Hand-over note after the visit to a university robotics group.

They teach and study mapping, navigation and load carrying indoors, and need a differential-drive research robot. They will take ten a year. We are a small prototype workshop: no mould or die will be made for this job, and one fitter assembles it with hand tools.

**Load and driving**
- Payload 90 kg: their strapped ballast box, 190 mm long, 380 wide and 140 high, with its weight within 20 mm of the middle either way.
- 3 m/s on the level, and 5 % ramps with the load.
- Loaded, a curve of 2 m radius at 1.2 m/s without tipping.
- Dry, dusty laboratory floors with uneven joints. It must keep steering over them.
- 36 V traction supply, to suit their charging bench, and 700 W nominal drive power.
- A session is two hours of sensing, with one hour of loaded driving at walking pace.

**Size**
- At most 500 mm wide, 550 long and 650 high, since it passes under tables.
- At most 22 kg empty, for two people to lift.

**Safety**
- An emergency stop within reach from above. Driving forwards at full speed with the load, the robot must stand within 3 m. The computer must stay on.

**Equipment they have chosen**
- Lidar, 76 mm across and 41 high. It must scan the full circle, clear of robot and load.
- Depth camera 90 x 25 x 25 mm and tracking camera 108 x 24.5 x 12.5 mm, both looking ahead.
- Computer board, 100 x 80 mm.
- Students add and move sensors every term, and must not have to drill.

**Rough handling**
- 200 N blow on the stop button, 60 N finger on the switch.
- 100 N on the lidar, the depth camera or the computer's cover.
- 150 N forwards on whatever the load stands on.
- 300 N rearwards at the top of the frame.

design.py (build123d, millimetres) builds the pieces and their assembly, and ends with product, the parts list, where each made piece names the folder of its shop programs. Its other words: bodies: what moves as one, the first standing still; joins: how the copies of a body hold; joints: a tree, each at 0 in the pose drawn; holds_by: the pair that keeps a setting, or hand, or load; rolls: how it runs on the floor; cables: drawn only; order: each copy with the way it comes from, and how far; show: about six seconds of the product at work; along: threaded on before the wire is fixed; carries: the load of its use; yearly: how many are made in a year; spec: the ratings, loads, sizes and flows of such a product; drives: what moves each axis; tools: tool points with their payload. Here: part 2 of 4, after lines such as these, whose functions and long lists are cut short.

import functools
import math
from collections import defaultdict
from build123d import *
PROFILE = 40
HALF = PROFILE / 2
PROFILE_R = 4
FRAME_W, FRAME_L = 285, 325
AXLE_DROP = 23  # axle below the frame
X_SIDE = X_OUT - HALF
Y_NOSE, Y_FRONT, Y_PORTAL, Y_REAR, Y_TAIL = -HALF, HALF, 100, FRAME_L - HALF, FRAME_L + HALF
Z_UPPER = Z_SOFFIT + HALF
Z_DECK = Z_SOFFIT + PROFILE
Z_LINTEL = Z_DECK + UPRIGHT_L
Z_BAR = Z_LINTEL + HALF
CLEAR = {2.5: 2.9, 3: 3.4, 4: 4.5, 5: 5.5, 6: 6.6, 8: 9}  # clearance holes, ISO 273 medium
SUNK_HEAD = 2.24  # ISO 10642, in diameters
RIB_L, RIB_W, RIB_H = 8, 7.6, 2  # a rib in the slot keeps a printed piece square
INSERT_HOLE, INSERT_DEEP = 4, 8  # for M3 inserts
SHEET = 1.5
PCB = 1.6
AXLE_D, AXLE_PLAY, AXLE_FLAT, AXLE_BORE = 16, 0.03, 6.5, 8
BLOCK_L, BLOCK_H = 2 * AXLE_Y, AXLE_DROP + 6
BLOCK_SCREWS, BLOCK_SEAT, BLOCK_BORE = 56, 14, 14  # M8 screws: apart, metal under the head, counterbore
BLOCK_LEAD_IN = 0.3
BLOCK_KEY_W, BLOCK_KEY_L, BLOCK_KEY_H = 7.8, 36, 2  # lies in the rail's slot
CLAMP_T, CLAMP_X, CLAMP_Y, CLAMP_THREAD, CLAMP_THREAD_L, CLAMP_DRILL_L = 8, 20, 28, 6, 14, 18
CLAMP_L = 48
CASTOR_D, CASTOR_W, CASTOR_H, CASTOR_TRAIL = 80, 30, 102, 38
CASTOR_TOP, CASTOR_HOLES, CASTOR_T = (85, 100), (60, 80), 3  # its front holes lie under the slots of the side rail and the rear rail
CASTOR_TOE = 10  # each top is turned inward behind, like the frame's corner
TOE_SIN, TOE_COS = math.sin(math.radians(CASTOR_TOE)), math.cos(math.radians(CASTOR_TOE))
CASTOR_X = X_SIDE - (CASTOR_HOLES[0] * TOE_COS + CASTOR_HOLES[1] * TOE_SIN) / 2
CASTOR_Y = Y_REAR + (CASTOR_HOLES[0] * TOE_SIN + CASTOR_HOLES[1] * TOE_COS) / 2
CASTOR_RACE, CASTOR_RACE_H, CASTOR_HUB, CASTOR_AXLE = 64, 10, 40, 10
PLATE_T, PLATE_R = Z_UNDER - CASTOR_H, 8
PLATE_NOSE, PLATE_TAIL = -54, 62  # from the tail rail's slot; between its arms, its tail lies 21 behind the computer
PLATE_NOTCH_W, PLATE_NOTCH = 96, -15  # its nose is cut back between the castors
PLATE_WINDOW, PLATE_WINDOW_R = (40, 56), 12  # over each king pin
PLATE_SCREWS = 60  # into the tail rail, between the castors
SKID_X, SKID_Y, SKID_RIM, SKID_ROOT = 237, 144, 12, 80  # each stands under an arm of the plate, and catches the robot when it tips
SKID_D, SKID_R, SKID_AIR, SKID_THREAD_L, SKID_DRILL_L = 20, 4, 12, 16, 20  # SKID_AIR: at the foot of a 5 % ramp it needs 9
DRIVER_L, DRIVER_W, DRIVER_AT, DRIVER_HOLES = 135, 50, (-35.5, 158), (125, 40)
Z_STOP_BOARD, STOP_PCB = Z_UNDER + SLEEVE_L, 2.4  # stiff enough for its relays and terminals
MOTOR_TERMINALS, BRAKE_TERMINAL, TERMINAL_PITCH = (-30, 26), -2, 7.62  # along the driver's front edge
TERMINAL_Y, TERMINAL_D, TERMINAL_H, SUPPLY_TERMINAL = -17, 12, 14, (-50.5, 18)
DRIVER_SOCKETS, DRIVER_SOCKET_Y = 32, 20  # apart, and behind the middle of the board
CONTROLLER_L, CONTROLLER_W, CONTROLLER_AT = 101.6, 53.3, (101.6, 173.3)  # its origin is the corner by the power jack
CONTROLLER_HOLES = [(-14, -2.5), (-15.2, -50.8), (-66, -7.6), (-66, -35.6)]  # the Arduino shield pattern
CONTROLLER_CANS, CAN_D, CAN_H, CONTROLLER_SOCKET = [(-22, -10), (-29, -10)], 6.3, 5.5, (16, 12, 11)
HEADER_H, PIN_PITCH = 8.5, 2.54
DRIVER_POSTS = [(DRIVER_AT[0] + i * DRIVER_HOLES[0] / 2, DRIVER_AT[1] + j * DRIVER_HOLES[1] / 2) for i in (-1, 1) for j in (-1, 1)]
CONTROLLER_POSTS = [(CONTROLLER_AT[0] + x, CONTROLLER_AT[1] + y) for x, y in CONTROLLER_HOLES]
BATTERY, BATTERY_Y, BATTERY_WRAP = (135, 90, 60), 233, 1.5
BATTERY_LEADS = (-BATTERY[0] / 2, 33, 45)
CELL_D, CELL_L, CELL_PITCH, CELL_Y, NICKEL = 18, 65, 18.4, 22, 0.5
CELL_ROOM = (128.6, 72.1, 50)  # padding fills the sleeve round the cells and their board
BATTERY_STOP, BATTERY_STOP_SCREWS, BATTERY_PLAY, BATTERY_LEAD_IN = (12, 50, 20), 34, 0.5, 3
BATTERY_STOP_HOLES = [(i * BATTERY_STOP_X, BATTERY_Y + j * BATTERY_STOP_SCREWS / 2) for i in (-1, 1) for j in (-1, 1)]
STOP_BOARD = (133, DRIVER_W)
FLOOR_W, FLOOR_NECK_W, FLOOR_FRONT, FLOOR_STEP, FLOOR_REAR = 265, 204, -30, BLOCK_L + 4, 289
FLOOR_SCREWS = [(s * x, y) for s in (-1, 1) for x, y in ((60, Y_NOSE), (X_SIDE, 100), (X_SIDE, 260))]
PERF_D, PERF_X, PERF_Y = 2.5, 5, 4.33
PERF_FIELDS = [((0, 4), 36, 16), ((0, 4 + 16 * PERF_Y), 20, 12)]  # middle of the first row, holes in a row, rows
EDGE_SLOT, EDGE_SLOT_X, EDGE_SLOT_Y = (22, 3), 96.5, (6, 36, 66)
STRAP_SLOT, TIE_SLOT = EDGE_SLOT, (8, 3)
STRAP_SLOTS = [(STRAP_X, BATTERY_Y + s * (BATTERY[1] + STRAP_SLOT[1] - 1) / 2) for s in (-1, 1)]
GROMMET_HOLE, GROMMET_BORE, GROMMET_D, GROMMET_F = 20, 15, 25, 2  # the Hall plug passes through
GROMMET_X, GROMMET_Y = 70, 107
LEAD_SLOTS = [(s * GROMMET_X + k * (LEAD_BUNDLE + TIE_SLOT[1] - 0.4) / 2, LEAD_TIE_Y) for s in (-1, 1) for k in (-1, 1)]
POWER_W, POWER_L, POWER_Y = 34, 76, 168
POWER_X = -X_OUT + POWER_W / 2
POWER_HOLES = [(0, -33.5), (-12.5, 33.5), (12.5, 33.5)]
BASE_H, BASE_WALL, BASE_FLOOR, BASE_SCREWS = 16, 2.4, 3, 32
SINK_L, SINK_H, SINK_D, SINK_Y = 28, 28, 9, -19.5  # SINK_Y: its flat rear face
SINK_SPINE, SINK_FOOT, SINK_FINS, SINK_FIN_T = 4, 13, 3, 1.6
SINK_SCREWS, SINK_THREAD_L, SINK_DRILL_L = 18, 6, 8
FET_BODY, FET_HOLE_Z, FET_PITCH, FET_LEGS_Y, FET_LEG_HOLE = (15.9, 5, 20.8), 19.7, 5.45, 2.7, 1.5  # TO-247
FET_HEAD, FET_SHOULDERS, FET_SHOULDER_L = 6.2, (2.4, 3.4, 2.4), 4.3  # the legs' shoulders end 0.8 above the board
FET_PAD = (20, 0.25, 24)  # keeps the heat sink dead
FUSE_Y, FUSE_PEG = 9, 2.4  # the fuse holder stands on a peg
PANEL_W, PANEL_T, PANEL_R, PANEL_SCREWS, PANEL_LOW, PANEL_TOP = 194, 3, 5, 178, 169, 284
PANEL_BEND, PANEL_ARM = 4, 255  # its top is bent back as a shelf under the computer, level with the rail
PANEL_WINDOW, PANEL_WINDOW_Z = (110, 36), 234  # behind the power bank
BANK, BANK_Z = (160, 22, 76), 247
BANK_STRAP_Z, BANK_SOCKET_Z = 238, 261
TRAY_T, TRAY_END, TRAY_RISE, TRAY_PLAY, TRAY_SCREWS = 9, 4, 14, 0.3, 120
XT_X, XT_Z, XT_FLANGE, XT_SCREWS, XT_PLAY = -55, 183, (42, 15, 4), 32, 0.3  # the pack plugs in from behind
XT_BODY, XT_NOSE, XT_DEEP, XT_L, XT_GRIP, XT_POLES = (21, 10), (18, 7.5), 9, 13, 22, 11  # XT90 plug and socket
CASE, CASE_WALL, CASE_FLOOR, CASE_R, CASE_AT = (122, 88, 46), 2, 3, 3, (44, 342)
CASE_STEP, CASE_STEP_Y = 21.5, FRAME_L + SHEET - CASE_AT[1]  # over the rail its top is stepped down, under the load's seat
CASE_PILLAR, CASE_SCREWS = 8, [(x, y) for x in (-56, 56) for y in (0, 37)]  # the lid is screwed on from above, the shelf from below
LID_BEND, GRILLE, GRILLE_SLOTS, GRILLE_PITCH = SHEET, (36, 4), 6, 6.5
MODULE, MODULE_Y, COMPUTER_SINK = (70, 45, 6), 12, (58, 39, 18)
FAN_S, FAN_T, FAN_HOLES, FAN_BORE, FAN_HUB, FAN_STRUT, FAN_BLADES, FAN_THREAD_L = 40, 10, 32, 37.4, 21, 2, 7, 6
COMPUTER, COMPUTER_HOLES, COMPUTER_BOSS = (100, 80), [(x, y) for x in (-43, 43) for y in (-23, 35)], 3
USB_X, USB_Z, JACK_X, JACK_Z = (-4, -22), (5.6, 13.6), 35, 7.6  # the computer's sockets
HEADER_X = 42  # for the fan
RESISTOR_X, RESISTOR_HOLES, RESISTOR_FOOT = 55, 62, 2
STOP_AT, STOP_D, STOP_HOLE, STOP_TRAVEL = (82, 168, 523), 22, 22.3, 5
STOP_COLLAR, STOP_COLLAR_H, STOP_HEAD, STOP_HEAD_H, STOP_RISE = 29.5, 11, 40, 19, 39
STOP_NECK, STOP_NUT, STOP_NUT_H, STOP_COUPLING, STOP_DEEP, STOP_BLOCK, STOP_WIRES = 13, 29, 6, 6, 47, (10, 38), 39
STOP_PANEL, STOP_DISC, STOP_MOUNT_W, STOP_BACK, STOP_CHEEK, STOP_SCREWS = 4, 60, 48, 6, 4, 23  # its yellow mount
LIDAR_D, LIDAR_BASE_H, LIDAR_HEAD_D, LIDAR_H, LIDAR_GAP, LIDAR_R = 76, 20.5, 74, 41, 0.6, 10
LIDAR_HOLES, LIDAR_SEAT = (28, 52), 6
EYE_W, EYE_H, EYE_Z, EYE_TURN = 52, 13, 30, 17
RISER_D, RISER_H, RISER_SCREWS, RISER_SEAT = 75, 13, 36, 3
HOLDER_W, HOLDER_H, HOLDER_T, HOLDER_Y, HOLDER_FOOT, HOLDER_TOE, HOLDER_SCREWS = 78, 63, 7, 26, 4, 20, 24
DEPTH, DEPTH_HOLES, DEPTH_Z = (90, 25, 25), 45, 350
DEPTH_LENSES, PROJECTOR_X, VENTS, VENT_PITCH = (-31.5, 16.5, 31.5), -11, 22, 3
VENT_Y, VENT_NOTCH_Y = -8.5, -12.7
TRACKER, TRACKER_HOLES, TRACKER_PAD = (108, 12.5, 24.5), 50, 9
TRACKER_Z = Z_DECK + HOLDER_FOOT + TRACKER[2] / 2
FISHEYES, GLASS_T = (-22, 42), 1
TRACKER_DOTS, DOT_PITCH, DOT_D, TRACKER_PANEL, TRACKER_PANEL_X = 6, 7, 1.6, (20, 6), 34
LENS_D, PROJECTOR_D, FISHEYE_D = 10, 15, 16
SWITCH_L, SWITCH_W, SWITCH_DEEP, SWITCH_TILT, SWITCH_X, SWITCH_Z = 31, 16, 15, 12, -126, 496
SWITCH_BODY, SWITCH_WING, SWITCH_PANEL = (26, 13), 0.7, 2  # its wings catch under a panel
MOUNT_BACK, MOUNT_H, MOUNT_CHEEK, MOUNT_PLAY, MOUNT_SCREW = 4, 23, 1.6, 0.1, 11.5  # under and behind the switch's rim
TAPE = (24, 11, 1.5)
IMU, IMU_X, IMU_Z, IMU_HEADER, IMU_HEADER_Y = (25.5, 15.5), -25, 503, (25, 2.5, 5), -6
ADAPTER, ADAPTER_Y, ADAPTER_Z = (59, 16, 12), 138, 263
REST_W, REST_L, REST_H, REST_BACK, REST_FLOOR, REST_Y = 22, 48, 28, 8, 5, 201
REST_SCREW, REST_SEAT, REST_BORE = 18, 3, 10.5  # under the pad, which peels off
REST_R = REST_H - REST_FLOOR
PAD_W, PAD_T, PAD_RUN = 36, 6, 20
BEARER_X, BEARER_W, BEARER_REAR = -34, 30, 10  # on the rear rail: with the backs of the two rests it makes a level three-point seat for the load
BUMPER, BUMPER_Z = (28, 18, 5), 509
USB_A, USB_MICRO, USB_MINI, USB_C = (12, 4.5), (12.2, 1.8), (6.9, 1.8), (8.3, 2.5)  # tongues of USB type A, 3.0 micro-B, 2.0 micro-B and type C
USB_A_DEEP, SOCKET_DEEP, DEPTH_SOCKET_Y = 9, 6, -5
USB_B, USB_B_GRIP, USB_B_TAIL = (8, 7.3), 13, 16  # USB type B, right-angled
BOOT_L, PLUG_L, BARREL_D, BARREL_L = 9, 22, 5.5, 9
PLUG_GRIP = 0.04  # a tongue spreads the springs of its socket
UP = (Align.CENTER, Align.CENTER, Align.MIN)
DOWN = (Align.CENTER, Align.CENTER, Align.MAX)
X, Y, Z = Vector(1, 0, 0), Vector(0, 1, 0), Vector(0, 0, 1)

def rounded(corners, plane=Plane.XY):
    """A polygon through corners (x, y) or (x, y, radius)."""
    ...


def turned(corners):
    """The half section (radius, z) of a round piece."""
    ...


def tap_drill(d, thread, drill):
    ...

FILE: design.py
# ======== Axle mounting, castors and floor
def make_axle_block():
    """z = 0 lies against the rail; the axle goes in from +x."""
    thread = tap_drill(CLAMP_THREAD, CLAMP_THREAD_L, CLAMP_DRILL_L)
    with BuildPart() as block:
        with BuildSketch():
            RectangleRounded(PROFILE, BLOCK_L, PROFILE_R)
        extrude(amount=-BLOCK_H)
        with BuildSketch():
            SlotOverall(BLOCK_KEY_L, BLOCK_KEY_W, rotation=90)
        extrude(amount=BLOCK_KEY_H)
        with Locations(Location((HALF, 0, -AXLE_DROP), (0, 90, 0))):
            CounterSinkHole(AXLE_D / 2, AXLE_D / 2 + BLOCK_LEAD_IN, counter_sink_angle=90)
        with Locations(Plane((0, 0, -BLOCK_H), x_dir=X, z_dir=-Z)), GridLocations(0, BLOCK_SCREWS, 1, 2):
            CounterBoreHole(CLEAR[8] / 2, BLOCK_BORE / 2, BLOCK_H - BLOCK_SEAT)
        with Locations((0, 0, -BLOCK_H)), GridLocations(CLAMP_X, CLAMP_Y, 2, 2):
            add(thread, mode=Mode.SUBTRACT)
    return block.part


def make_axle_clamp():
    with BuildPart() as clamp:
        with BuildSketch():
            RectangleRounded(PROFILE - 1, CLAMP_L, PROFILE_R)
            with GridLocations(CLAMP_X, CLAMP_Y, 2, 2):
                Circle(CLEAR[CLAMP_THREAD] / 2, mode=Mode.SUBTRACT)
        extrude(amount=CLAMP_T)
    return clamp.part


def castor_seat(s):
    """Where a castor's top lies under the plate."""
    return Pos(s * CASTOR_X, CASTOR_Y - Y_TAIL) * Rot(0, 0, s * CASTOR_TOE)


def make_castor_plate():
    """y = 0 lies under the tail rail's slot; its flanks are flush with the castors' tops, and run out into the arms for the skids."""
    flank = [(CASTOR_X + (CASTOR_TOP[0] / 2 + (CASTOR_Y - Y_TAIL - y) * TOE_SIN) / TOE_COS, y) for y in (PLATE_NOSE, -HALF)]
    edge, end = SKID_X + SKID_RIM, SKID_Y + SKID_RIM
    arm = [(edge, end - 2 * SKID_RIM), (edge, end), (edge - 2 * SKID_RIM, end), (SKID_ROOT, PLATE_TAIL)]
    side = [(PLATE_NOTCH_W / 2, PLATE_NOTCH), (PLATE_NOTCH_W / 2, PLATE_NOSE), *flank, *arm]
    outline = rounded([(x, y, PLATE_R) for x, y in side] + [(-x, y, PLATE_R) for x, y in side[::-1]])
    with BuildPart() as plate:
        with BuildSketch():
            add(outline)
            with Locations(castor_seat(-1), castor_seat(1)):
                RectangleRounded(*PLATE_WINDOW, PLATE_WINDOW_R, mode=Mode.SUBTRACT)
                with GridLocations(*CASTOR_HOLES, 2, 2):
                    Circle(CLEAR[8] / 2, mode=Mode.SUBTRACT)
            with Locations((-SKID_X, SKID_Y), (SKID_X, SKID_Y)):
                Circle(CLEAR[8] / 2, mode=Mode.SUBTRACT)
            with GridLocations(PLATE_SCREWS, 0, 2, 1):
                Circle(CLEAR[8] / 2, mode=Mode.SUBTRACT)
        extrude(amount=PLATE_T)
    return plate.part


def make_skid():
    """z = 0 lies under the castor plate, and z runs down to the foot."""
    thread = tap_drill(8, SKID_THREAD_L, SKID_DRILL_L)
    with BuildPart() as skid:
        Cylinder(SKID_D / 2, CASTOR_H - SKID_AIR, align=UP)
        fillet(skid.edges().group_by(Axis.Z)[-1], SKID_R)
        add(thread, mode=Mode.SUBTRACT)
    return skid.part


CASTOR_CROWN = -CASTOR_T - CASTOR_RACE_H
CASTOR_CENTRE = (-CASTOR_TRAIL, 0, CASTOR_D / 2 - CASTOR_H)


def make_castor_top():
    with BuildPart() as plate:
        with BuildSketch():
            RectangleRounded(*CASTOR_TOP, 6)
            with GridLocations(*CASTOR_HOLES, 2, 2):
                Circle(CLEAR[8] / 2, mode=Mode.SUBTRACT)
        extrude(amount=-CASTOR_T)
        with Locations((0, 0, -CASTOR_T)):
            Cone(0.46 * CASTOR_RACE, 0.36 * CASTOR_RACE, 0.45 * CASTOR_RACE_H, align=DOWN)  # upper ball race
            Cylinder(CASTOR_AXLE / 2 + 1, CASTOR_RACE_H + CASTOR_T + 0.2, align=DOWN)  # king pin
        with Locations((0, 0, CASTOR_CROWN - CASTOR_T - 0.2)):
            Cone(0.6 * CASTOR_AXLE, 0.9 * CASTOR_AXLE, 0.3 * CASTOR_AXLE, align=DOWN)  # its riveted head
    return plate.part


def make_castor_fork():
    with BuildPart() as fork:
        with BuildSketch(Plane.YZ):  # bent sheet: a crown and two legs
            with Locations((0, CASTOR_CROWN - CASTOR_H)):
                RectangleRounded(CASTOR_HUB + 2 * CASTOR_T, 2 * CASTOR_H, 2.5 * CASTOR_T)
                RectangleRounded(CASTOR_HUB, 2 * (CASTOR_H - CASTOR_T), 1.5 * CASTOR_T, mode=Mode.SUBTRACT)
        extrude(amount=CASTOR_D, both=True)
        with BuildSketch(Plane.XZ):
            with Locations(CASTOR_CENTRE[::2]):
                Circle(1.3 * CASTOR_AXLE)
            with Locations((0, CASTOR_CROWN - CASTOR_RACE_H / 2)):
                Rectangle(CASTOR_RACE, CASTOR_RACE_H)
            make_hull()
        extrude(amount=CASTOR_D, both=True, mode=Mode.INTERSECT)
        with Locations((0, 0, CASTOR_CROWN)):
            Cone(CASTOR_RACE / 2, 0.46 * CASTOR_RACE, CASTOR_RACE_H / 2 + 0.35, align=UP)  # lower ball race
            Cylinder(CASTOR_AXLE / 2 + 1.1, 3 * CASTOR_RACE_H, mode=Mode.SUBTRACT)
        with Locations(Location(CASTOR_CENTRE, (90, 0, 0))):
            Cylinder(CASTOR_AXLE / 2, CASTOR_HUB + 2 * CASTOR_T + 1.5 * CASTOR_AXLE)
        for side in (-1, 1):  # bolt head and nut
            with BuildSketch(Plane(Vector(CASTOR_CENTRE) + Y * side * (CASTOR_HUB / 2 + CASTOR_T), X, Y * side)):
                RegularPolygon(0.8 * CASTOR_AXLE, 6, major_radius=False)
            extrude(amount=0.65 * CASTOR_AXLE)
    return fork.part


def make_castor_wheel():
    hub, flank, boss, rim, tread = CASTOR_HUB / 2 - 0.2, CASTOR_W / 2, 1.6 * CASTOR_AXLE, 0.33 * CASTOR_D, 0.38 * CASTOR_D
    side = [(CASTOR_AXLE / 2 + 0.1, hub), (boss, hub), (boss, 5), (rim, 5), (rim, flank - 1), (tread, flank - 1), (tread, flank), (CASTOR_D / 2, flank, 4)]
    section = turned(side + [(r, -z, *rest) for r, z, *rest in side[::-1]])
    with BuildPart() as wheel:
        with BuildPart(mode=Mode.PRIVATE) as level:
            revolve(section, Axis.Z)
        with Locations(Location(CASTOR_CENTRE, (90, 0, 0))):
            add(level.part)
    return wheel.part


FLOOR_SIDE = [(FLOOR_NECK_W / 2, FLOOR_FRONT), (FLOOR_NECK_W / 2, FLOOR_STEP), (FLOOR_W / 2, FLOOR_STEP), (FLOOR_W / 2, FLOOR_REAR)]
FLOOR_HOLES = {
    CLEAR[5]: FLOOR_SCREWS,
    CLEAR[3]: DRIVER_POSTS + CONTROLLER_POSTS + BATTERY_STOP_HOLES,
    GROMMET_HOLE: [(s * GROMMET_X, GROMMET_Y) for s in (-1, 1)],
}
EDGE_SLOTS = [(s * EDGE_SLOT_X, y) for s in (-1, 1) for y in EDGE_SLOT_Y]


def perforations():
    """Staggered rows of holes."""
    return [(x + (i - (count - 0.5) / 2 + j % 2 / 2) * PERF_X, y + j * PERF_Y) for (x, y), count, rows in PERF_FIELDS for j in range(rows) for i in range(count)]


def make_floor():
    outline = rounded(FLOOR_SIDE + [(-x, y) for x, y in FLOOR_SIDE[::-1]])
    holes = [Wire.make_circle(PERF_D / 2, Plane((x, y, 0))) for x, y in perforations()]
    with BuildSketch() as blank:
        add(outline)
        for d, places in FLOOR_HOLES.items():
            with Locations(*places):
                Circle(d / 2, mode=Mode.SUBTRACT)
        with Locations(*EDGE_SLOTS):
            SlotOverall(*EDGE_SLOT, rotation=90, mode=Mode.SUBTRACT)
        with Locations(*STRAP_SLOTS):
            SlotOverall(*STRAP_SLOT, mode=Mode.SUBTRACT)
        with Locations(*LEAD_SLOTS):
            Rectangle(*TIE_SLOT, rotation=90, mode=Mode.SUBTRACT)
    with BuildPart() as floor:
        extrude(Face(blank.face().outer_wire(), [*blank.face().inner_wires(), *holes]), amount=SHEET, dir=Z)
    return floor.part


# ======== Battery, driver and controller
def make_battery_sleeve():
    with BuildPart() as sleeve:
        Box(*BATTERY, align=UP)
        fillet(sleeve.edges(), 3)
        with Locations((0, BATTERY_WRAP - BATTERY[1] / 2, BATTERY_WRAP)):
            Box(*CELL_ROOM, align=(Align.CENTER, Align.MIN, Align.MIN), mode=Mode.SUBTRACT)
        with Locations(Location(BATTERY_LEADS, (0, 90, 0))):  # the leads come out here
            Cylinder(5, 20, align=UP, mode=Mode.SUBTRACT)
    return sleeve.part


def make_battery_stop():
    """The pack lies against its -x face."""
    with BuildPart() as stop:
        Box(*BATTERY_STOP, align=UP)
        chamfer(stop.edges().filter_by(Axis.Y).group_by(Axis.Z)[-1].sort_by(Axis.X)[0], BATTERY_LEAD_IN)
        with GridLocations(0, BATTERY_STOP_SCREWS, 1, 2):
            Cylinder(INSERT_HOLE / 2, INSERT_DEEP, align=UP, mode=Mode.SUBTRACT)
    return stop.part


def keyed_nose(grow=0):
    """Two cut corners let the plug in one way only."""
    x, y = XT_NOSE[0] / 2, (XT_NOSE[1] + grow) / 2
    return rounded([(-x, -y), (x - 2.5, -y), (x, 2.5 - y), (x, y - 2.5), (x - 2.5, y), (-x, y)])


def make_battery_socket():
    mouth = keyed_nose()
    with BuildPart() as socket:
        Box(*XT_BODY, XT_GRIP, align=DOWN)
        fillet(socket.edges().filter_by(Axis.Z), 1.5)
        extrude(mouth, amount=XT_DEEP, dir=-Z, mode=Mode.SUBTRACT)
    return socket.part


def make_battery_plug():
    """z = 0 is flush with the panel's outer face, and the flange lies on its inner one."""
    nose = keyed_nose(PLUG_GRIP)
    with BuildPart() as plug:
        Box(*XT_BODY, XT_L, align=UP)
        fillet(plug.edges().filter_by(Axis.Z), 1.5)
        with BuildSketch(Plane.XY.offset(PANEL_T)):
            SlotOverall(*XT_FLANGE[:2])
            with GridLocations(XT_SCREWS, 0, 2, 1):
                Circle(3 / 2, mode=Mode.SUBTRACT)  # M3
        extrude(amount=XT_FLANGE[2])
        extrude(nose, amount=XT_DEEP, dir=-Z)
    return plug.part


def make_battery_cells():
    """Twenty 18650 cells, ten in series and two in parallel, between their nickel strips."""
    rise = CELL_PITCH * math.sin(math.radians(60))
    with BuildPart() as cells:
        with BuildSketch(Plane.XZ):
            for row, count in enumerate((7, 6, 7)):
                with Locations((0, CELL_D / 2 + row * rise)), GridLocations(CELL_PITCH, 0, count, 1):
                    Circle(CELL_D / 2)
        extrude(amount=CELL_L)
        with Locations((0, NICKEL / 2, CELL_D / 2 + rise), (0, -CELL_L - NICKEL / 2, CELL_D / 2 + rise)):
            Box(6.4 * CELL_PITCH, NICKEL, 2 * rise + 8)
    return cells.part


def make_battery_board():
    with BuildPart() as board:
        Box(110, 40, PCB, align=UP)
        with Locations((-25, 0, PCB)), GridLocations(13, 17, 3, 2):  # charge and discharge switches
            Box(10, 9, 4.4, align=UP)
        with Locations((25, 0, PCB)):
            Box(10, 6, 1.5, align=UP)
    return board.part


def make_driver_board():
    with BuildPart() as board:
        with BuildSketch():
            RectangleRounded(DRIVER_L, DRIVER_W, 2)
            with GridLocations(*DRIVER_HOLES, 2, 2):
                Circle(1.6, mode=Mode.SUBTRACT)
        extrude(amount=PCB)
        with Locations((0, -5, 0)), GridLocations(12.5, 0, 8, 1):  # bus capacitors, underneath
            Cylinder(5, 16, align=DOWN)
        with Locations((-2, -5, PCB)), GridLocations(7, 0, 14, 1):  # bridge transistors
            Box(5, 6, 1, align=UP)
        with Locations((0, 8, PCB)), GridLocations(34, 0, 3, 1):  # gate drivers and processor
            Box(12, 11, 1.5, align=UP)
        with Locations((0, DRIVER_SOCKET_Y, PCB)), GridLocations(DRIVER_SOCKETS, 0, 3, 1):  # sockets for the Hall leads and the serial line
            Box(20, 5, HEADER_H, align=UP)
    return board.part


def make_stop_board():
    with BuildPart() as board:
        with BuildSketch():
            RectangleRounded(*STOP_BOARD, 2)
            with GridLocations(*DRIVER_HOLES, 2, 2):
                Circle(1.6, mode=Mode.SUBTRACT)
        extrude(amount=STOP_PCB)
    return board.part


def make_terminal(poles):
    """Screw terminal; the wires enter from -y."""
    section = rounded([(-TERMINAL_D / 2, 0), (TERMINAL_D / 2, 0), (TERMINAL_D / 2, TERMINAL_H - 3), (4, TERMINAL_H), (-3.5, TERMINAL_H), (-TERMINAL_D / 2, TERMINAL_H - 4)], Plane.YZ)
    with BuildPart() as block:
        extrude(section, amount=poles * TERMINAL_PITCH / 2, both=True)
        with GridLocations(TERMINAL_PITCH, 0, poles, 1):
            with Locations((0, 0, TERMINAL_H)):
                Cylinder(2.3, 5, mode=Mode.SUBTRACT)
            with Locations((0, -TERMINAL_D / 2, 5)):
                Box(4.5, 8, 5, mode=Mode.SUBTRACT)
    return block.part


def make_controller_board():
    with BuildPart() as board:
        with BuildSketch():
            RectangleRounded(CONTROLLER_L, CONTROLLER_W, 1.5, align=(Align.MAX, Align.MAX))
            with Locations(*CONTROLLER_HOLES):
                Circle(1.6, mode=Mode.SUBTRACT)
        extrude(amount=PCB)
    return board.part


def make_controller_header(pins, rows=1):
    with BuildPart() as header:
        Box(pins * PIN_PITCH, rows * PIN_PITCH, HEADER_H, align=UP)
        with Locations((0, 0, HEADER_H)), GridLocations(PIN_PITCH, PIN_PITCH, pins, rows):
            Box(1, 1, 4, mode=Mode.SUBTRACT)
    return header.part


def make_socket(length, width, height, mouth):
    """A jack, open toward +x."""
    with BuildPart() as socket:
        Box(length, width, height, align=UP)
        with Locations(Location((length / 2, 0, height / 2), (0, 90, 0))):
            Cylinder(mouth / 2, length, mode=Mode.SUBTRACT)
    return socket.part


def make_controller_socket():
    """USB type B, open toward +x."""
    with BuildPart() as socket:
        Box(*CONTROLLER_SOCKET, align=UP)
        with Locations((CONTROLLER_SOCKET[0] / 2, 0, CONTROLLER_SOCKET[2] / 2)):
            Box(2 * USB_A_DEEP, *USB_B, mode=Mode.SUBTRACT)
    return socket.part


def make_can():
    with BuildPart() as can:
        Cylinder(CAN_D / 2, CAN_H, align=UP)
        fillet(can.edges().group_by(Axis.Z)[-1], 0.5)
    return can.part


def make_block(length, width, height, radius):
    """A plain case with rounded edges, about its middle."""
    with BuildPart() as case:
        Box(length, width, height)
        fillet(case.edges(), radius)
    return case.part


# ======== Power board
FET_BACK = SINK_Y + FET_PAD[1]
FET_Y = FET_BACK + FET_LEGS_Y
SINK_HOLES = [(s * SINK_SCREWS / 2, SINK_Y - SINK_D / 2) for s in (-1, 1)]


def make_power_board():
    with BuildPart() as board:
        with BuildSketch():
            RectangleRounded(POWER_W, POWER_L, 2)
            with Locations(*POWER_HOLES, *SINK_HOLES):
                Circle(1.6, mode=Mode.SUBTRACT)
            with Locations((0, FET_Y)), GridLocations(FET_PITCH, 0, 3, 1):
                Circle(FET_LEG_HOLE / 2, mode=Mode.SUBTRACT)
            with Locations((0, FUSE_Y)):
                Circle(FUSE_PEG / 2, mode=Mode.SUBTRACT)
        extrude(amount=PCB)
    return board.part


def make_power_base():
    with BuildPart() as base:
        with BuildSketch():
            RectangleRounded(POWER_W, POWER_L, 2)
        extrude(amount=BASE_H)
        with BuildSketch(Plane.XY.offset(BASE_FLOOR)):
            Rectangle(POWER_W - 2 * BASE_WALL, POWER_L - 2 * BASE_WALL)
            with Locations(*POWER_HOLES):  # bosses
                Rectangle(8, 8, mode=Mode.SUBTRACT)
        extrude(amount=BASE_H, mode=Mode.SUBTRACT)
        with Locations((0, 0, BASE_H)), Locations(*POWER_HOLES):
            Hole(INSERT_HOLE / 2, INSERT_DEEP)
        with Locations((-X_SIDE - POWER_X, 0, BASE_FLOOR)), GridLocations(0, BASE_SCREWS, 1, 2):
            Hole(CLEAR[5] / 2)
        with Locations((0, -POWER_L / 2, BASE_H / 2)), GridLocations(18, 0, 2, 1):  # vents
            Box(4, 4 * BASE_WALL, 7, mode=Mode.SUBTRACT)
    return base.part


SINK_GAP = (SINK_H - SINK_FOOT) / SINK_FINS - SINK_FIN_T
SINK_OUTLINE = [(0, 0), (0, SINK_H), (-SINK_D, SINK_H)]
for fin in range(SINK_FINS):
    under = SINK_H - SINK_FIN_T - fin * (SINK_GAP + SINK_FIN_T)
    SINK_OUTLINE += [(-SINK_D, under, 0.5), (-SINK_SPINE, under, 1), (-SINK_SPINE, under - SINK_GAP, 1), (-SINK_D, under - SINK_GAP, 0.5)]
SINK_OUTLINE += [(-SINK_D, 0)]


def make_heat_sink():
    section, thread = rounded(SINK_OUTLINE, Plane.YZ), tap_drill(3, SINK_THREAD_L, SINK_DRILL_L)
    with BuildPart() as sink:
        extrude(section, amount=SINK_L / 2, both=True)
        with Locations((0, -SINK_D / 2, 0)), GridLocations(SINK_SCREWS, 0, 2, 1):
            add(thread, mode=Mode.SUBTRACT)
        with Locations(Location((0, 0, FET_HOLE_Z), (90, 0, 0))):
            Hole(3 / 2)  # M3
    return sink.part


def make_mosfet():
    """TO-247: its back lies on y = 0, its legs pass through the board under z = 0."""
    with BuildPart() as fet:
        with Locations((0, 0, FET_HOLE_Z + FET_HEAD)):
            Box(*FET_BODY, align=(Align.CENTER, Align.MIN, Align.MAX))
        with Locations((0, FET_LEGS_Y, -PCB - 1)), GridLocations(FET_PITCH, 0, 3, 1):
            Box(1.2, 0.6, 10, align=UP)
        for k, width in enumerate(FET_SHOULDERS, -1):
            with Locations((k * FET_PITCH, FET_LEGS_Y, FET_HOLE_Z + FET_HEAD - FET_BODY[2])):
                Box(width, 0.6, FET_SHOULDER_L, align=DOWN)
        with Locations(Location((0, 0, FET_HOLE_Z), (90, 0, 0))):
            Cylinder(1.8, 3 * FET_BODY[1], mode=Mode.SUBTRACT)
    return fet.part


def make_mosfet_pad():
    with BuildPart() as pad:
        with Locations((0, 0, FET_HOLE_Z + FET_HEAD - FET_BODY[2] / 2)):
            Box(*FET_PAD, align=(Align.CENTER, Align.MIN, Align.CENTER))
        with Locations(Location((0, 0, FET_HOLE_Z), (90, 0, 0))):
            Cylinder(1.6, FET_BODY[1], mode=Mode.SUBTRACT)
    return pad.part


def make_brake_resistor():
    with BuildPart() as resistor:
        with BuildSketch():
            RectangleRounded(RESISTOR_HOLES + 12, 20, 3)
            with GridLocations(RESISTOR_HOLES, 0, 2, 1):
                Circle(CLEAR[5] / 2, mode=Mode.SUBTRACT)
        extrude(amount=RESISTOR_FOOT)
        Box(49, 16, 16, align=UP)
        with Locations((0, 0, 16)), GridLocations(0, 4, 1, 3):  # cooling grooves
            Box(50, 1.8, 4, mode=Mode.SUBTRACT)
    return resistor.part


# ======== Rear panel and computer
SHELF_FROM, SHELF_TO = (CASE_AT[0] + s * CASE[0] / 2 for s in (-1, 1))
SHELF_BEND = PANEL_T + PANEL_BEND  # how far the bend reaches, down and back
Z_BANK_FOOT = BANK_Z - BANK[2] / 2
PANEL_HOLES = [
    (x + s * apart / 2, z, CLEAR[thread]) for s in (-1, 1)
    for x, apart, z, thread in ((0, PANEL_SCREWS, Z_UPPER, 5), (0, TRAY_SCREWS, Z_BANK_FOOT - TRAY_T / 2, 3), (XT_X, XT_SCREWS, XT_Z, 3))
]


def panel_face():
    """The upright part of the rear panel, by its heights above the floor."""
    edge, bend = PANEL_W / 2, Z_DECK - SHELF_BEND
    outline = rounded([
        (-edge, PANEL_LOW, PANEL_R), (edge, PANEL_LOW, PANEL_R), (edge, PANEL_ARM, PANEL_T), (SHELF_TO, PANEL_ARM, PANEL_T), (SHELF_TO, bend),
        (SHELF_FROM, bend), (SHELF_FROM, PANEL_TOP, 1), (-edge, PANEL_TOP, PANEL_R),
    ])
    with BuildSketch() as face:
        add(outline)
        for x, z, d in PANEL_HOLES:
            with Locations((x, z)):
                Circle(d / 2, mode=Mode.SUBTRACT)
        with Locations((0, BANK_STRAP_Z)), GridLocations(BANK[0] + STRAP_SLOT[1] - 1, 0, 2, 1):
            SlotOverall(*STRAP_SLOT, rotation=90, mode=Mode.SUBTRACT)
        with Locations((0, PANEL_WINDOW_Z)):
            RectangleRounded(*PANEL_WINDOW, 2 * PANEL_R, mode=Mode.SUBTRACT)
        with Locations((XT_X, XT_Z)):
            RectangleRounded(*[size + 2 * XT_PLAY for size in XT_BODY], 1.5, mode=Mode.SUBTRACT)
    return face.sketch


def panel_shelf():
    """The level part, by its distances behind the rail."""
    rear = CASE_AT[1] + CASE[1] / 2 - FRAME_L
    outline = rounded([(SHELF_FROM, SHELF_BEND), (SHELF_TO, SHELF_BEND), (SHELF_TO, rear, CASE_R), (SHELF_FROM, rear, CASE_R)])
    with BuildSketch() as shelf:
        add(outline)
        with Locations((CASE_AT[0], CASE_AT[1] - FRAME_L)), Locations(*CASE_SCREWS):
            Circle(CLEAR[3] / 2, mode=Mode.SUBTRACT)
    return shelf.sketch

def make_rear_panel():
    """y = 0 lies on the rail's rear face, and z = 0 on the floor."""
    face, shelf = panel_face(), panel_shelf()
    with BuildPart() as panel:
        extrude(Plane.XZ * face, amount=PANEL_T, dir=Y)
        with BuildSketch(Plane.YZ.offset(SHELF_FROM)):
            with Locations((SHELF_BEND, Z_DECK - SHELF_BEND)):
                Circle(SHELF_BEND)
                Circle(PANEL_BEND, mode=Mode.SUBTRACT)
                Rectangle(SHELF_BEND, SHELF_BEND, align=(Align.MAX, Align.MIN), mode=Mode.INTERSECT)
        extrude(amount=CASE[0])
        extrude(Plane.XY.offset(Z_DECK) * shelf, amount=PANEL_T, dir=-Z)
    return panel.part


def make_bank_tray():
    """y = 0 lies on the panel, and the bank stands on z = 0 between the two ends."""
    with BuildPart() as tray:
        with Locations((0, BANK[1] / 2, -TRAY_T)):
            Box(BANK[0] + 2 * (TRAY_PLAY + TRAY_END), BANK[1], TRAY_T + TRAY_RISE, align=UP)
        fillet(tray.edges().filter_by(Axis.Z).group_by(Axis.Y)[-1], 2)
        Box(BANK[0] + 2 * TRAY_PLAY, 2 * BANK[1], TRAY_RISE, align=UP, mode=Mode.SUBTRACT)
        with Locations(Plane((0, 0, -TRAY_T / 2), x_dir=X, z_dir=-Y)), GridLocations(TRAY_SCREWS, 0, 2, 1):
            Hole(INSERT_HOLE / 2, INSERT_DEEP)
    return tray.part


def make_power_bank():
    with BuildPart() as bank:
        Box(*BANK)
        fillet(bank.edges(), 3)
        with Locations(Location((BANK[0] / 2, 0, BANK_SOCKET_Z - BANK_Z), (0, 90, 0))):
            Cylinder(BARREL_D / 2, 2 * BARREL_L, mode=Mode.SUBTRACT)
    return bank.part


CASE_INSIDE = (CASE[0] - 2 * CASE_WALL, CASE[1] - 2 * CASE_WALL)


def make_computer_case():
    front, low = -CASE[1] / 2, CASE[2] - CASE_STEP
    side = rounded([(front, 0), (-front, 0), (-front, CASE[2]), (CASE_STEP_Y + 0.5, CASE[2], LID_BEND), (CASE_STEP_Y + 0.5, low), (front, low)], Plane.YZ)
    with BuildPart() as case:
        extrude(side, amount=CASE[0] / 2, both=True)
        fillet(case.edges().filter_by(Axis.Z).filter_by(lambda edge: abs(edge.center().Y) > -front - 1), CASE_R)
        with BuildSketch(Plane.XY.offset(CASE_FLOOR)):
            Rectangle(*CASE_INSIDE)
            with Locations(*CASE_SCREWS):
                Rectangle(CASE_PILLAR, CASE_PILLAR, mode=Mode.SUBTRACT)
        extrude(amount=CASE[2], mode=Mode.SUBTRACT)
        with Locations(*COMPUTER_HOLES):
            Cylinder(3.75, CASE_FLOOR + COMPUTER_BOSS, align=UP)
        with Locations((0, 0, CASE_FLOOR + COMPUTER_BOSS)), Locations(*COMPUTER_HOLES):
            Hole(1.75, 5)  # M2.5 inserts
        with Locations((0, 0, 0), (0, 0, CASE[2])), Locations(*CASE_SCREWS):
            Cylinder(INSERT_HOLE / 2, 2 * INSERT_DEEP, mode=Mode.SUBTRACT)
        with BuildSketch(Plane.XZ.offset(-front)):  # openings for the plugs
            with Locations((sum(USB_X) / 2, CASE_FLOOR + COMPUTER_BOSS + 1)):
                Rectangle(USB_X[0] - USB_X[1] + 16, low, align=(Align.CENTER, Align.MIN))
            with Locations((JACK_X, CASE_FLOOR + COMPUTER_BOSS + JACK_Z)):
                Circle(5.5)
        extrude(amount=-CASE_WALL, mode=Mode.SUBTRACT)
        with Locations((0, -front, CASE[2] / 2)), GridLocations(7, 0, 12, 1):  # the fan's air leaves at the back
            Box(3, 2 * CASE_WALL, 22, mode=Mode.SUBTRACT)
    return case.part


def lid_holes():
    with BuildSketch() as holes:
        with Locations(*CASE_SCREWS):
            Circle(CLEAR[3] / 2)
        with Locations((0, MODULE_Y)), GridLocations(GRILLE_PITCH, 0, GRILLE_SLOTS, 1):  # the fan's inlet
            SlotOverall(*GRILLE, rotation=90)
    return holes.sketch


def make_computer_lid():
    """Sheet with two bends; z = 0 is the underside of its high part."""
    front, riser, outer = -CASE[1] / 2, CASE_STEP_Y - SHEET, LID_BEND + SHEET
    section = rounded([
        (-front, 0), (-front, SHEET), (riser, SHEET, outer), (riser, SHEET - CASE_STEP, LID_BEND), (front, SHEET - CASE_STEP),
        (front, -CASE_STEP), (CASE_STEP_Y, -CASE_STEP, outer), (CASE_STEP_Y, 0, LID_BEND),
    ], Plane.YZ)
    holes = lid_holes()
    with BuildPart() as lid:
        extrude(section, amount=CASE[0] / 2, both=True)
        fillet(lid.edges().filter_by(Axis.Z).filter_by(lambda edge: abs(edge.center().Y) > -front - 1), CASE_R)
        extrude(holes, amount=SHEET, dir=Z, mode=Mode.SUBTRACT)
    return lid.part


def make_computer_board():
    with BuildPart() as board:
        with BuildSketch():
            RectangleRounded(*COMPUTER, 3)
            with Locations(*COMPUTER_HOLES):
                Circle(1.35, mode=Mode.SUBTRACT)
        extrude(amount=PCB)
        with Locations((0, MODULE_Y, PCB)):
            Box(*MODULE, align=UP)  # processor module in its socket
        with Locations((HEADER_X, MODULE_Y, PCB)):
            Box(5, 10, HEADER_H, align=UP)  # the fan's header
    return board.part


def make_computer_sink():
    with BuildPart() as sink:
        Box(*COMPUTER_SINK, align=UP)
        with Locations((0, 0, 4)), GridLocations(4.7, 0, 12, 1):
            Box(3.2, *COMPUTER_SINK[1:], align=UP, mode=Mode.SUBTRACT)
        with GridLocations(FAN_HOLES, FAN_HOLES, 2, 2):  # posts for the fan
            Box(7, 7, COMPUTER_SINK[2], align=UP)
            with Locations((0, 0, COMPUTER_SINK[2])):
                Hole(3 / 2, FAN_THREAD_L)
    return sink.part


def make_fan_frame():
    """It blows toward -z."""
    with BuildPart() as housing:
        with BuildSketch():
            RectangleRounded(FAN_S, FAN_S, 3.4)
            Circle(FAN_BORE / 2, mode=Mode.SUBTRACT)
            with GridLocations(FAN_HOLES, FAN_HOLES, 2, 2):
                Circle(3.5 / 2, mode=Mode.SUBTRACT)
        extrude(amount=FAN_T)
        with BuildSketch():  # the motor's base, on three struts
            Circle(FAN_HUB / 2)
            with PolarLocations((FAN_BORE + FAN_HUB) / 4, 3):
                Rectangle((FAN_BORE - FAN_HUB) / 2 + 1, 3.8)
        extrude(amount=FAN_STRUT)
        Cylinder(1.5, FAN_T - 3, align=UP)  # spindle
    return housing.part


def make_fan_rotor():
    low, high = FAN_STRUT + 0.4, FAN_T - 0.5
    with BuildPart() as rotor:
        with Locations((0, 0, (low + high) / 2)):
            with PolarLocations(FAN_BORE / 3, FAN_BLADES):
                Box(FAN_BORE / 3, 9, 0.8, rotation=(40, 0, 0))
            Cylinder(FAN_BORE / 2 - 0.6, high - low, mode=Mode.INTERSECT)
            Cylinder(FAN_HUB / 2, high - low)
        Cylinder(1.55, FAN_T - 2.9, align=UP, mode=Mode.SUBTRACT)
    return rotor.part


def make_usb_sockets():
    """Two USB type A sockets, one over the other, open toward -y."""
    with BuildPart() as stack:
        Box(14.5, 17, 16, align=(Align.CENTER, Align.MIN, Align.MIN))
        with Locations(*[(0, 0, z - PCB) for z in USB_Z]):
            Box(USB_A[0], 2 * USB_A_DEEP, USB_A[1], mode=Mode.SUBTRACT)
    return stack.part


def make_plug(tongue, deep, body, length):
    """A moulded plug: the tongue goes to -z, the grip and its boot to +z."""
    with BuildPart() as plug:
        Box(tongue[0], tongue[1] + PLUG_GRIP, deep, align=DOWN)
        with BuildSketch():
            RectangleRounded(*body, 0.35 * body[1])
        extrude(amount=length)
        fillet(plug.edges().group_by(Axis.Z)[-1], 1.2)
        with Locations((0, 0, length)):
            Cone(body[1] / 2 - 0.2, body[1] / 2 - 0.7, BOOT_L, align=UP)
    return plug.part


def make_controller_plug():
    """Right-angled USB type B: the tongue goes to -z, the lead to +x."""
    with BuildPart() as plug:
        Box(USB_B[0], USB_B[1] + PLUG_GRIP, USB_A_DEEP, align=DOWN)
        with Locations(((USB_B_TAIL - USB_B_GRIP / 2) / 2, 0, 0)):
            Box(USB_B_TAIL + USB_B_GRIP / 2, CONTROLLER_SOCKET[2], USB_B_GRIP, align=UP)
        fillet(plug.edges().group_by(Axis.Z)[-1], 2)
        with Locations(Location((USB_B_TAIL, 0, USB_B_GRIP / 2), (0, 90, 0))):
            Cone(3.5, 3, BOOT_L, align=UP)
    return plug.part


def make_lidar_adapter():
    with BuildPart() as adapter:
        Box(*ADAPTER)
        fillet(adapter.edges().filter_by(Axis.X), 1.5)
        with Locations((-ADAPTER[0] / 2, 0, 0)):
            Box(2 * SOCKET_DEEP, *USB_MINI, mode=Mode.SUBTRACT)
    return adapter.part


def make_barrel_plug():
    section = turned([(0, -BARREL_L), (BARREL_D / 2, -BARREL_L), (BARREL_D / 2, 0), (4.75, 0), (4.75, 14, 3), (3, PLUG_L), (0, PLUG_L)])  # DC plug 5.5 x 2.1
    with BuildPart() as plug:
        revolve(section, Axis.Z)
    return plug.part


# ======== Emergency stop: z = 0 is the face of its mount
def make_stop_mount():
    """A panel for the button on two cheeks; its back, toward -y, lies on the crossbar."""
    back, slot, foot = Y_PORTAL + HALF - STOP_AT[1], Z_BAR - STOP_AT[2], Z_LINTEL - STOP_AT[2]
    side = rounded([(back, 0), (STOP_COLLAR / 2, 0), (STOP_COLLAR / 2, -STOP_PANEL), (back + STOP_BACK, foot), (back, foot)], Plane.YZ)
    rib = rounded([(back, slot + RIB_W / 2), (back - RIB_H, slot + RIB_W / 2 - RIB_H), (back - RIB_H, slot - RIB_W / 2), (back, slot - RIB_W / 2)], Plane.YZ)
    with BuildPart() as mount:
        extrude(side, amount=STOP_MOUNT_W / 2, both=True)
        for s in (-1, 1):
            extrude(Pos(s * STOP_MOUNT_W / 2) * rib, amount=RIB_L, dir=X * -s)
        with Locations((0, back + STOP_BACK, -STOP_PANEL)):
            Box(STOP_MOUNT_W - 2 * STOP_CHEEK, 2 * STOP_DISC, STOP_DISC, align=(Align.CENTER, Align.MIN, Align.MAX), mode=Mode.SUBTRACT)
        Cylinder(STOP_DISC / 2, STOP_PANEL, align=DOWN)
        Hole(STOP_HOLE / 2, STOP_PANEL)
        with Locations(Plane((0, back + STOP_BACK, slot), x_dir=X, z_dir=Y)), GridLocations(STOP_SCREWS, 0, 2, 1):
            Hole(CLEAR[5] / 2, STOP_BACK)
    return mount.part


STOP_STEM, STOP_SEAT = 18, 2


def make_stop_body():
    with BuildPart() as body:
        Cylinder(STOP_COLLAR / 2, STOP_COLLAR_H, align=UP)
        fillet(body.edges().group_by(Axis.Z)[-1], 1.2)
        Cylinder(STOP_D / 2, STOP_NECK, align=DOWN)
        with Locations((0, 0, STOP_COLLAR_H)):
            Hole(STOP_STEM / 2 + 0.15, STOP_TRAVEL + 1)
    return body.part


def make_stop_head():
    foot, under = STOP_COLLAR_H - 0.8, STOP_RISE - STOP_HEAD_H
    section = turned([(0, foot), (STOP_STEM / 2, foot), (STOP_STEM / 2, under), (STOP_HEAD / 2, under, 1.5), (STOP_HEAD / 2, STOP_RISE, STOP_HEAD_H / 2), (0, STOP_RISE)])
    with BuildPart() as head:
        revolve(section, Axis.Z)
    return head.part


def make_stop_nut():
    with BuildPart() as nut:
        with Locations((0, 0, -STOP_SEAT)):
            Cylinder(STOP_NUT / 2, STOP_NUT_H, align=DOWN)
            with PolarLocations(STOP_NUT / 2, 12):
                Cylinder(0.05 * STOP_NUT, STOP_NUT_H, align=DOWN, mode=Mode.SUBTRACT)
        Hole(STOP_D / 2)
    return nut.part


def make_stop_contacts():
    with BuildPart() as contacts:
        with Locations((0, 0, -STOP_NECK)):
            Box(STOP_COLLAR, STOP_COLLAR, STOP_COUPLING, align=DOWN)
        fillet(contacts.edges().filter_by(Axis.Z), 2)
        with Locations((0, 0, -STOP_DEEP)), GridLocations(STOP_BLOCK[0], 0, 2, 1):
            Box(STOP_BLOCK[0] - 0.3, STOP_BLOCK[1], STOP_DEEP - STOP_NECK - STOP_COUPLING, align=UP)
        with Locations((0, 0, -STOP_WIRES)), GridLocations(*STOP_BLOCK, 2, 2):  # the wires go in at the blocks' ends
            Box(4.5, 12, 4.5, mode=Mode.SUBTRACT)
        with Locations((0, 0, -STOP_DEEP)), GridLocations(STOP_BLOCK[0], STOP_BLOCK[1] - 10, 2, 2):  # over their screws
            Cylinder(3, 4, mode=Mode.SUBTRACT)
    return contacts.part


# ======== Lidar
def make_lidar_riser():
    with BuildPart() as riser:
        Cylinder(RISER_D / 2, RISER_H, align=UP)
        chamfer(riser.edges().group_by(Axis.Z)[0], 0.4)
        with Locations((0, 0, RISER_H)), GridLocations(RISER_SCREWS, 0, 2, 1):
            CounterBoreHole(CLEAR[5] / 2, 5.5, RISER_H - RISER_SEAT)
        with Locations(Plane((0, 0, 0), x_dir=X, z_dir=-Z)), GridLocations(*LIDAR_HOLES, 2, 2):
            CounterBoreHole(CLEAR[3] / 2, 3.2, RISER_H - LIDAR_SEAT)
        with Locations((0, 0, RISER_H)):
            Hole(5, 2.5)  # takes the pilot under the lidar
    return riser.part


def make_lidar_base():
    with BuildPart() as base:
        Cylinder(LIDAR_D / 2, LIDAR_BASE_H, align=UP)
        fillet(base.edges().filter_by(GeomType.CIRCLE), 0.8)
        Cylinder(4.8, 2, align=DOWN)
        Cylinder(12, LIDAR_BASE_H + 6, align=UP)  # spindle
        with GridLocations(*LIDAR_HOLES, 2, 2):
            Cylinder(1.5, 5, align=UP, mode=Mode.SUBTRACT)
    return base.part


def lidar_drum(radius):
    section = turned([(0, LIDAR_BASE_H + LIDAR_GAP), (radius, LIDAR_BASE_H + LIDAR_GAP), (radius - 0.5, LIDAR_H - 1.5, LIDAR_R), (0, LIDAR_H)])
    with BuildPart() as drum:
        revolve(section, Axis.Z)
    return drum.part


EYE = Plane((0, 0, EYE_Z), x_dir=X, z_dir=-Y)
EYE_RIM = 1.8


def make_lidar_head():
    drum, core = lidar_drum(LIDAR_HEAD_D / 2), lidar_drum(LIDAR_HEAD_D / 2 - 3)
    with BuildPart() as recess:
        with BuildSketch(EYE):
            SlotOverall(EYE_W, EYE_H)
        extrude(amount=LIDAR_D)
        add(core, mode=Mode.SUBTRACT)
    with BuildPart() as head:
        add(drum)
        add(recess.part, mode=Mode.SUBTRACT)
        with BuildSketch(EYE.offset(16)):  # the openings of the laser and the camera
            with Locations((-14.5, 0)):
                SlotOverall(17, 8)
            with Locations((16, 0)):
                Circle(4)
        extrude(amount=LIDAR_D, mode=Mode.SUBTRACT)
        Cylinder(12.1, LIDAR_BASE_H + 6.1, align=UP, mode=Mode.SUBTRACT)
    return head.part


def make_lidar_bezel():
    outer, core = lidar_drum(LIDAR_HEAD_D / 2 + 0.3), lidar_drum(LIDAR_HEAD_D / 2 - 3)
    with BuildPart() as bezel:
        with BuildSketch(EYE):
            SlotOverall(EYE_W, EYE_H)
            SlotOverall(EYE_W - 2 * EYE_RIM, EYE_H - 2 * EYE_RIM, mode=Mode.SUBTRACT)
        extrude(amount=LIDAR_D)
        add(outer, mode=Mode.INTERSECT)
        add(core, mode=Mode.SUBTRACT)
    return bezel.part


# ======== Cameras: the back lies on y = 0, and they look along -y
def make_camera_holder():
    """z = 0 lies on the rail, y = 0 is the face that carries the depth camera."""
    depth_z, tracker_z = DEPTH_Z - Z_DECK, TRACKER_Z - Z_DECK
    section = rounded([(-HOLDER_TOE, 0), (HOLDER_T, 0), (HOLDER_T, HOLDER_H), (0, HOLDER_H), (0, HOLDER_FOOT), (-HOLDER_TOE, HOLDER_FOOT)], Plane.YZ)
    back = Plane((0, HOLDER_T, 0), x_dir=-X, z_dir=Y)
    with BuildPart() as holder:
        extrude(section, amount=HOLDER_W / 2, both=True)
        fillet(holder.edges().filter_by(Axis.Y).group_by(Axis.Z)[-1], 4)
        with GridLocations(TRACKER_HOLES + 7, 0, 2, 1):  # pads behind the tracking camera
            Box(HOLDER_W - TRACKER_HOLES - 9, TRACKER_PAD, HOLDER_FOOT + TRACKER[2] - 4, align=(Align.CENTER, Align.MAX, Align.MIN))
        with Locations(back), Locations((0, depth_z)), GridLocations(DEPTH_HOLES, 0, 2, 1):
            Hole(CLEAR[3] / 2)
        with Locations(back), Locations((0, tracker_z)), GridLocations(TRACKER_HOLES, 0, 2, 1):
            CounterBoreHole(CLEAR[3] / 2, 3.2, TRACKER_PAD)
        with Locations((0, Y_FRONT - HOLDER_Y, HOLDER_FOOT)), GridLocations(HOLDER_SCREWS, 0, 2, 1):
            CounterSinkHole(CLEAR[5] / 2, SUNK_HEAD * 5 / 2, counter_sink_angle=90)
    return holder.part


DEPTH_GLASS, TRACKER_GLASS = (DEPTH[0] - 6, DEPTH[2] - 6), (TRACKER[0] - 2.4, TRACKER[2] - 2.4)


def make_depth_case():
    with BuildPart() as case:
        with BuildSketch(Plane.XZ):
            SlotOverall(DEPTH[0], DEPTH[2])
        extrude(amount=DEPTH[1])
        fillet(case.edges().group_by(Axis.Y)[0], 2.5)
        fillet(case.edges().group_by(Axis.Y)[-1], 1)
        with BuildSketch(Plane.XZ.offset(DEPTH[1])):
            SlotOverall(*DEPTH_GLASS)
        extrude(amount=-GLASS_T, mode=Mode.SUBTRACT)
        with BuildSketch(Plane.XZ.offset(3)):  # seam of the back cover
            SlotOverall(DEPTH[0] + 1, DEPTH[2] + 1)
            SlotOverall(DEPTH[0] - 0.8, DEPTH[2] - 0.8, mode=Mode.SUBTRACT)
        extrude(amount=0.4, mode=Mode.SUBTRACT)
        with Locations((0, VENT_Y, DEPTH[2] / 2), (0, VENT_Y, -DEPTH[2] / 2)), GridLocations(VENT_PITCH, 0, VENTS, 1):
            Box(1.4, 5.5, 6, mode=Mode.SUBTRACT)
        with Locations((0, VENT_NOTCH_Y, DEPTH[2] / 2)), GridLocations(VENT_PITCH, 0, VENTS, 1):  # a shallow notch in front of each upper vent
            Box(1.4, 1.6, 1, mode=Mode.SUBTRACT)
        with Locations((11, -2, DEPTH[2] / 2)):  # pin hole
            Hole(0.6, 1)
        with Locations((0, -2.5, DEPTH[2] / 2)):  # flap over the sync socket
            Box(14, 3, 1.4, mode=Mode.SUBTRACT)
        with Locations((-DEPTH[0] / 2, DEPTH_SOCKET_Y, 0)):
            Box(2 * SOCKET_DEEP, USB_C[1], USB_C[0], mode=Mode.SUBTRACT)
        with Locations(Plane.XZ), GridLocations(DEPTH_HOLES, 0, 2, 1):
            Cylinder(1.5, 4, align=UP, mode=Mode.SUBTRACT)
    return case.part


def make_depth_glass():
    with BuildPart() as glass:
        with BuildSketch():
            SlotOverall(*DEPTH_GLASS)
            with Locations(*[(x, 0) for x in DEPTH_LENSES]):
                Circle(LENS_D / 2, mode=Mode.SUBTRACT)
            with Locations((PROJECTOR_X, 0)):
                Circle(PROJECTOR_D / 2, mode=Mode.SUBTRACT)
        extrude(amount=GLASS_T)
    return glass.part


def make_tracker_case():
    with BuildPart() as case:
        with BuildSketch(Plane.XZ):
            RectangleRounded(TRACKER[0], TRACKER[2], 3)
        extrude(amount=TRACKER[1])
        fillet(case.edges().group_by(Axis.Y)[-1], 2)
        with BuildSketch(Plane.XZ.offset(TRACKER[1])):
            RectangleRounded(*TRACKER_GLASS, 2)
        extrude(amount=-GLASS_T, mode=Mode.SUBTRACT)
        with BuildSketch(Plane.XY.offset(TRACKER[2] / 2)):  # sunk panel
            with Locations((TRACKER_PANEL_X, -TRACKER[1] / 2 - 1)):
                RectangleRounded(*TRACKER_PANEL, 1)
        extrude(amount=-0.3, mode=Mode.SUBTRACT)
        with Locations((-TRACKER[0] / 2, -TRACKER[1] / 2, 0)):
            Box(2 * SOCKET_DEEP, USB_MICRO[1], USB_MICRO[0], mode=Mode.SUBTRACT)
        with Locations(Plane.XZ), GridLocations(TRACKER_HOLES, 0, 2, 1):
            Cylinder(1.5, 4, align=UP, mode=Mode.SUBTRACT)
    return case.part


def make_tracker_glass():
    with BuildPart() as glass:
        with BuildSketch():
            RectangleRounded(*TRACKER_GLASS, 2)
            with Locations(*[(x, 0) for x in FISHEYES]):
                Circle(FISHEYE_D / 2, mode=Mode.SUBTRACT)
            with Locations((sum(FISHEYES) / 2, 0)), GridLocations(DOT_PITCH, 0, TRACKER_DOTS, 1):
                Circle(DOT_D / 2, mode=Mode.SUBTRACT)
        extrude(amount=GLASS_T)
    return glass.part


def make_lens(d):
    section = turned([(0, 0), (d / 2, 0), (d / 2, GLASS_T), (0.42 * d, GLASS_T), (0.24 * d, 0.3), (0.15 * d, GLASS_T, 0.15 * d), (0, GLASS_T)])
    with BuildPart() as lens:
        revolve(section, Axis.Z)
    return lens.part


# ======== Switch, small boards, rests and pads
ROCKER_R, ROCKER_W, SWITCH_RIM, SWITCH_TABS = SWITCH_L / 2 - 3.5, SWITCH_W - 5.5, 2, 9


def make_switch_housing():
    wing = [(SWITCH_BODY[0] / 2, 2 - SWITCH_DEEP), (SWITCH_BODY[0] / 2 + SWITCH_WING, -SWITCH_PANEL), (SWITCH_BODY[0] / 2, -SWITCH_PANEL)]
    wings = rounded(wing + [(-x, z) for x, z in wing[::-1]], Plane.XZ)
    with BuildPart() as housing:
        Box(SWITCH_L, SWITCH_W, SWITCH_RIM, align=UP)
        fillet(housing.edges().filter_by(Axis.Z), 1)
        chamfer(housing.edges().group_by(Axis.Z)[-1], 0.5)
        Box(*SWITCH_BODY, SWITCH_DEEP, align=DOWN)
        extrude(wings, amount=SWITCH_BODY[1] / 4, both=True)
        with Locations((0, 0, -4.5)):  # well for the rocker
            Box(2 * ROCKER_R + 0.4, ROCKER_W + 0.3, SWITCH_L, align=UP, mode=Mode.SUBTRACT)
        with Locations(Location((0, 0, SWITCH_RIM / 2), (90, 0, 0))):
            Cylinder(0.65, ROCKER_W + 1.4, mode=Mode.SUBTRACT)
        with Locations((0, 0, -SWITCH_DEEP)), GridLocations(SWITCH_TABS, 0, 2, 1):
            Box(0.8, 6.3, 9, align=DOWN)
    return housing.part


def make_switch_rocker():
    """About its pivot, level."""
    ends = 1.8 + ROCKER_R * math.tan(math.radians(SWITCH_TILT))
    section = rounded([(0, 1.8, 15), (ROCKER_R, ends), (ROCKER_R, -2), (-ROCKER_R, -2), (-ROCKER_R, ends)], Plane.XZ)
    with BuildPart() as rocker:
        extrude(section, amount=ROCKER_W / 2, both=True)
        Cylinder(ROCKER_R, ROCKER_W, rotation=(90, 0, 0), mode=Mode.INTERSECT)
        Cylinder(0.6, ROCKER_W + 1.3, rotation=(90, 0, 0))
    return rocker.part


MOUNT_Y = SWITCH_BODY[1] / 2 + MOUNT_PLAY + MOUNT_BACK


def make_switch_mount():
    """A panel for the switch on two cheeks; z = 0 lies under the switch's rim, and y = MOUNT_Y on the upright."""
    front, back, slot = -SWITCH_W / 2, MOUNT_Y - MOUNT_BACK, -X_SIDE - SWITCH_X
    side = rounded([(front, 0), (MOUNT_Y, 0), (MOUNT_Y, -MOUNT_H), (back, -MOUNT_H), (back, -SWITCH_DEEP), (front, -SWITCH_PANEL - 1)], Plane.YZ)
    rib = rounded([(MOUNT_Y, RIB_L - MOUNT_H), (MOUNT_Y + RIB_H, RIB_L - RIB_H - MOUNT_H), (MOUNT_Y + RIB_H, -MOUNT_H), (MOUNT_Y, -MOUNT_H)], Plane.YZ.offset(slot))
    with BuildPart() as mount:
        extrude(side, amount=SWITCH_L / 2, both=True)
        chamfer(mount.edges().filter_by(Axis.Y).group_by(Axis.Z)[0], MOUNT_H - SWITCH_DEEP - 1)
        extrude(rib, amount=RIB_W / 2, both=True)
        with Locations((0, back, -SWITCH_PANEL)):
            Box(SWITCH_L - 2 * MOUNT_CHEEK, SWITCH_W, MOUNT_H, align=(Align.CENTER, Align.MAX, Align.MAX), mode=Mode.SUBTRACT)
        Box(*[size + 2 * MOUNT_PLAY for size in SWITCH_BODY], SWITCH_PANEL, align=DOWN, mode=Mode.SUBTRACT)
        with Locations(Plane((slot, back, -MOUNT_SCREW), x_dir=X, z_dir=-Y)):
            CounterSinkHole(CLEAR[5] / 2, SUNK_HEAD * 5 / 2, counter_sink_angle=90)
    return mount.part


def make_tape_pad():
    with BuildPart() as pad:
        with BuildSketch():
            RectangleRounded(*TAPE[:2], 1)
        extrude(amount=TAPE[2])
    return pad.part


def make_bumper():
    with BuildPart() as bumper:
        with BuildSketch():
            RectangleRounded(*BUMPER[:2], 2)
        extrude(amount=BUMPER[2])
    return bumper.part


def make_inertial_board():
    with BuildPart() as board:
        Box(*IMU, PCB, align=UP)
        with Locations((0, 2, PCB)):
            Box(3, 3, 1, align=UP)
        with Locations((0, IMU_HEADER_Y, PCB)):
            Box(*IMU_HEADER, align=UP)
    return board.part


def make_rest():
    """Its back stands on y = 0, and it opens toward -y."""
    section = rounded([(0, 0), (0, REST_H), (-REST_L, REST_H), (-REST_L, 0)], Plane.YZ)
    with BuildPart() as rest:
        extrude(section, amount=REST_W / 2, both=True)
        with BuildSketch(Plane.YZ):
            with Locations((-REST_BACK, REST_FLOOR)):
                RectangleRounded(2 * REST_L, 2 * REST_L, REST_R, align=(Align.MAX, Align.MIN))
        extrude(amount=REST_W, both=True, mode=Mode.SUBTRACT)
        with Locations((0, -REST_L / 2)):
            Box(RIB_W, REST_L, RIB_H, align=DOWN)
        with Locations((0, -REST_SCREW, REST_H)):
            CounterBoreHole(CLEAR[5] / 2, REST_BORE / 2, REST_H - REST_SEAT)
    return rest.part


def make_load_bearer():
    """z = 0 lies on the rail, with the slot along x."""
    with BuildPart() as bearer:
        with Locations((0, BEARER_REAR, 0)):
            Box(BEARER_W, HALF + BEARER_REAR, REST_H, align=(Align.CENTER, Align.MAX, Align.MIN))
        fillet(bearer.edges().filter_by(Axis.Z), 2)
        with GridLocations(BEARER_W - RIB_L, 0, 2, 1):
            Box(RIB_L, RIB_W, RIB_H, align=DOWN)
        with Locations((0, 0, REST_H)):
            CounterBoreHole(CLEAR[5] / 2, REST_BORE / 2, REST_H - REST_SEAT)
    return bearer.part


def make_rest_pad():
    """Its flat end lies on z = 0 along -x, and it curves up from x = 0."""
    inner = REST_R - PAD_T
    with BuildPart() as pad:
        with BuildSketch(Plane.XZ):
            with Locations((0, REST_R)):
                Circle(REST_R)
                Circle(inner, mode=Mode.SUBTRACT)
                Rectangle(REST_R, REST_R, align=(Align.MIN, Align.MAX), mode=Mode.INTERSECT)
            Rectangle(PAD_RUN, PAD_T, align=(Align.MAX, Align.MIN))
        extrude(amount=PAD_W / 2, both=True)
    return pad.part


# ======== Where each copy stands
PLACES, TAGS = defaultdict(list), defaultdict(list)
SIDES = {"right": -1, "left": 1}
FLIP = Rot(180, 0, 0)


def frame(origin, z, x):
    return Location(Plane(origin, x_dir=x, z_dir=z))
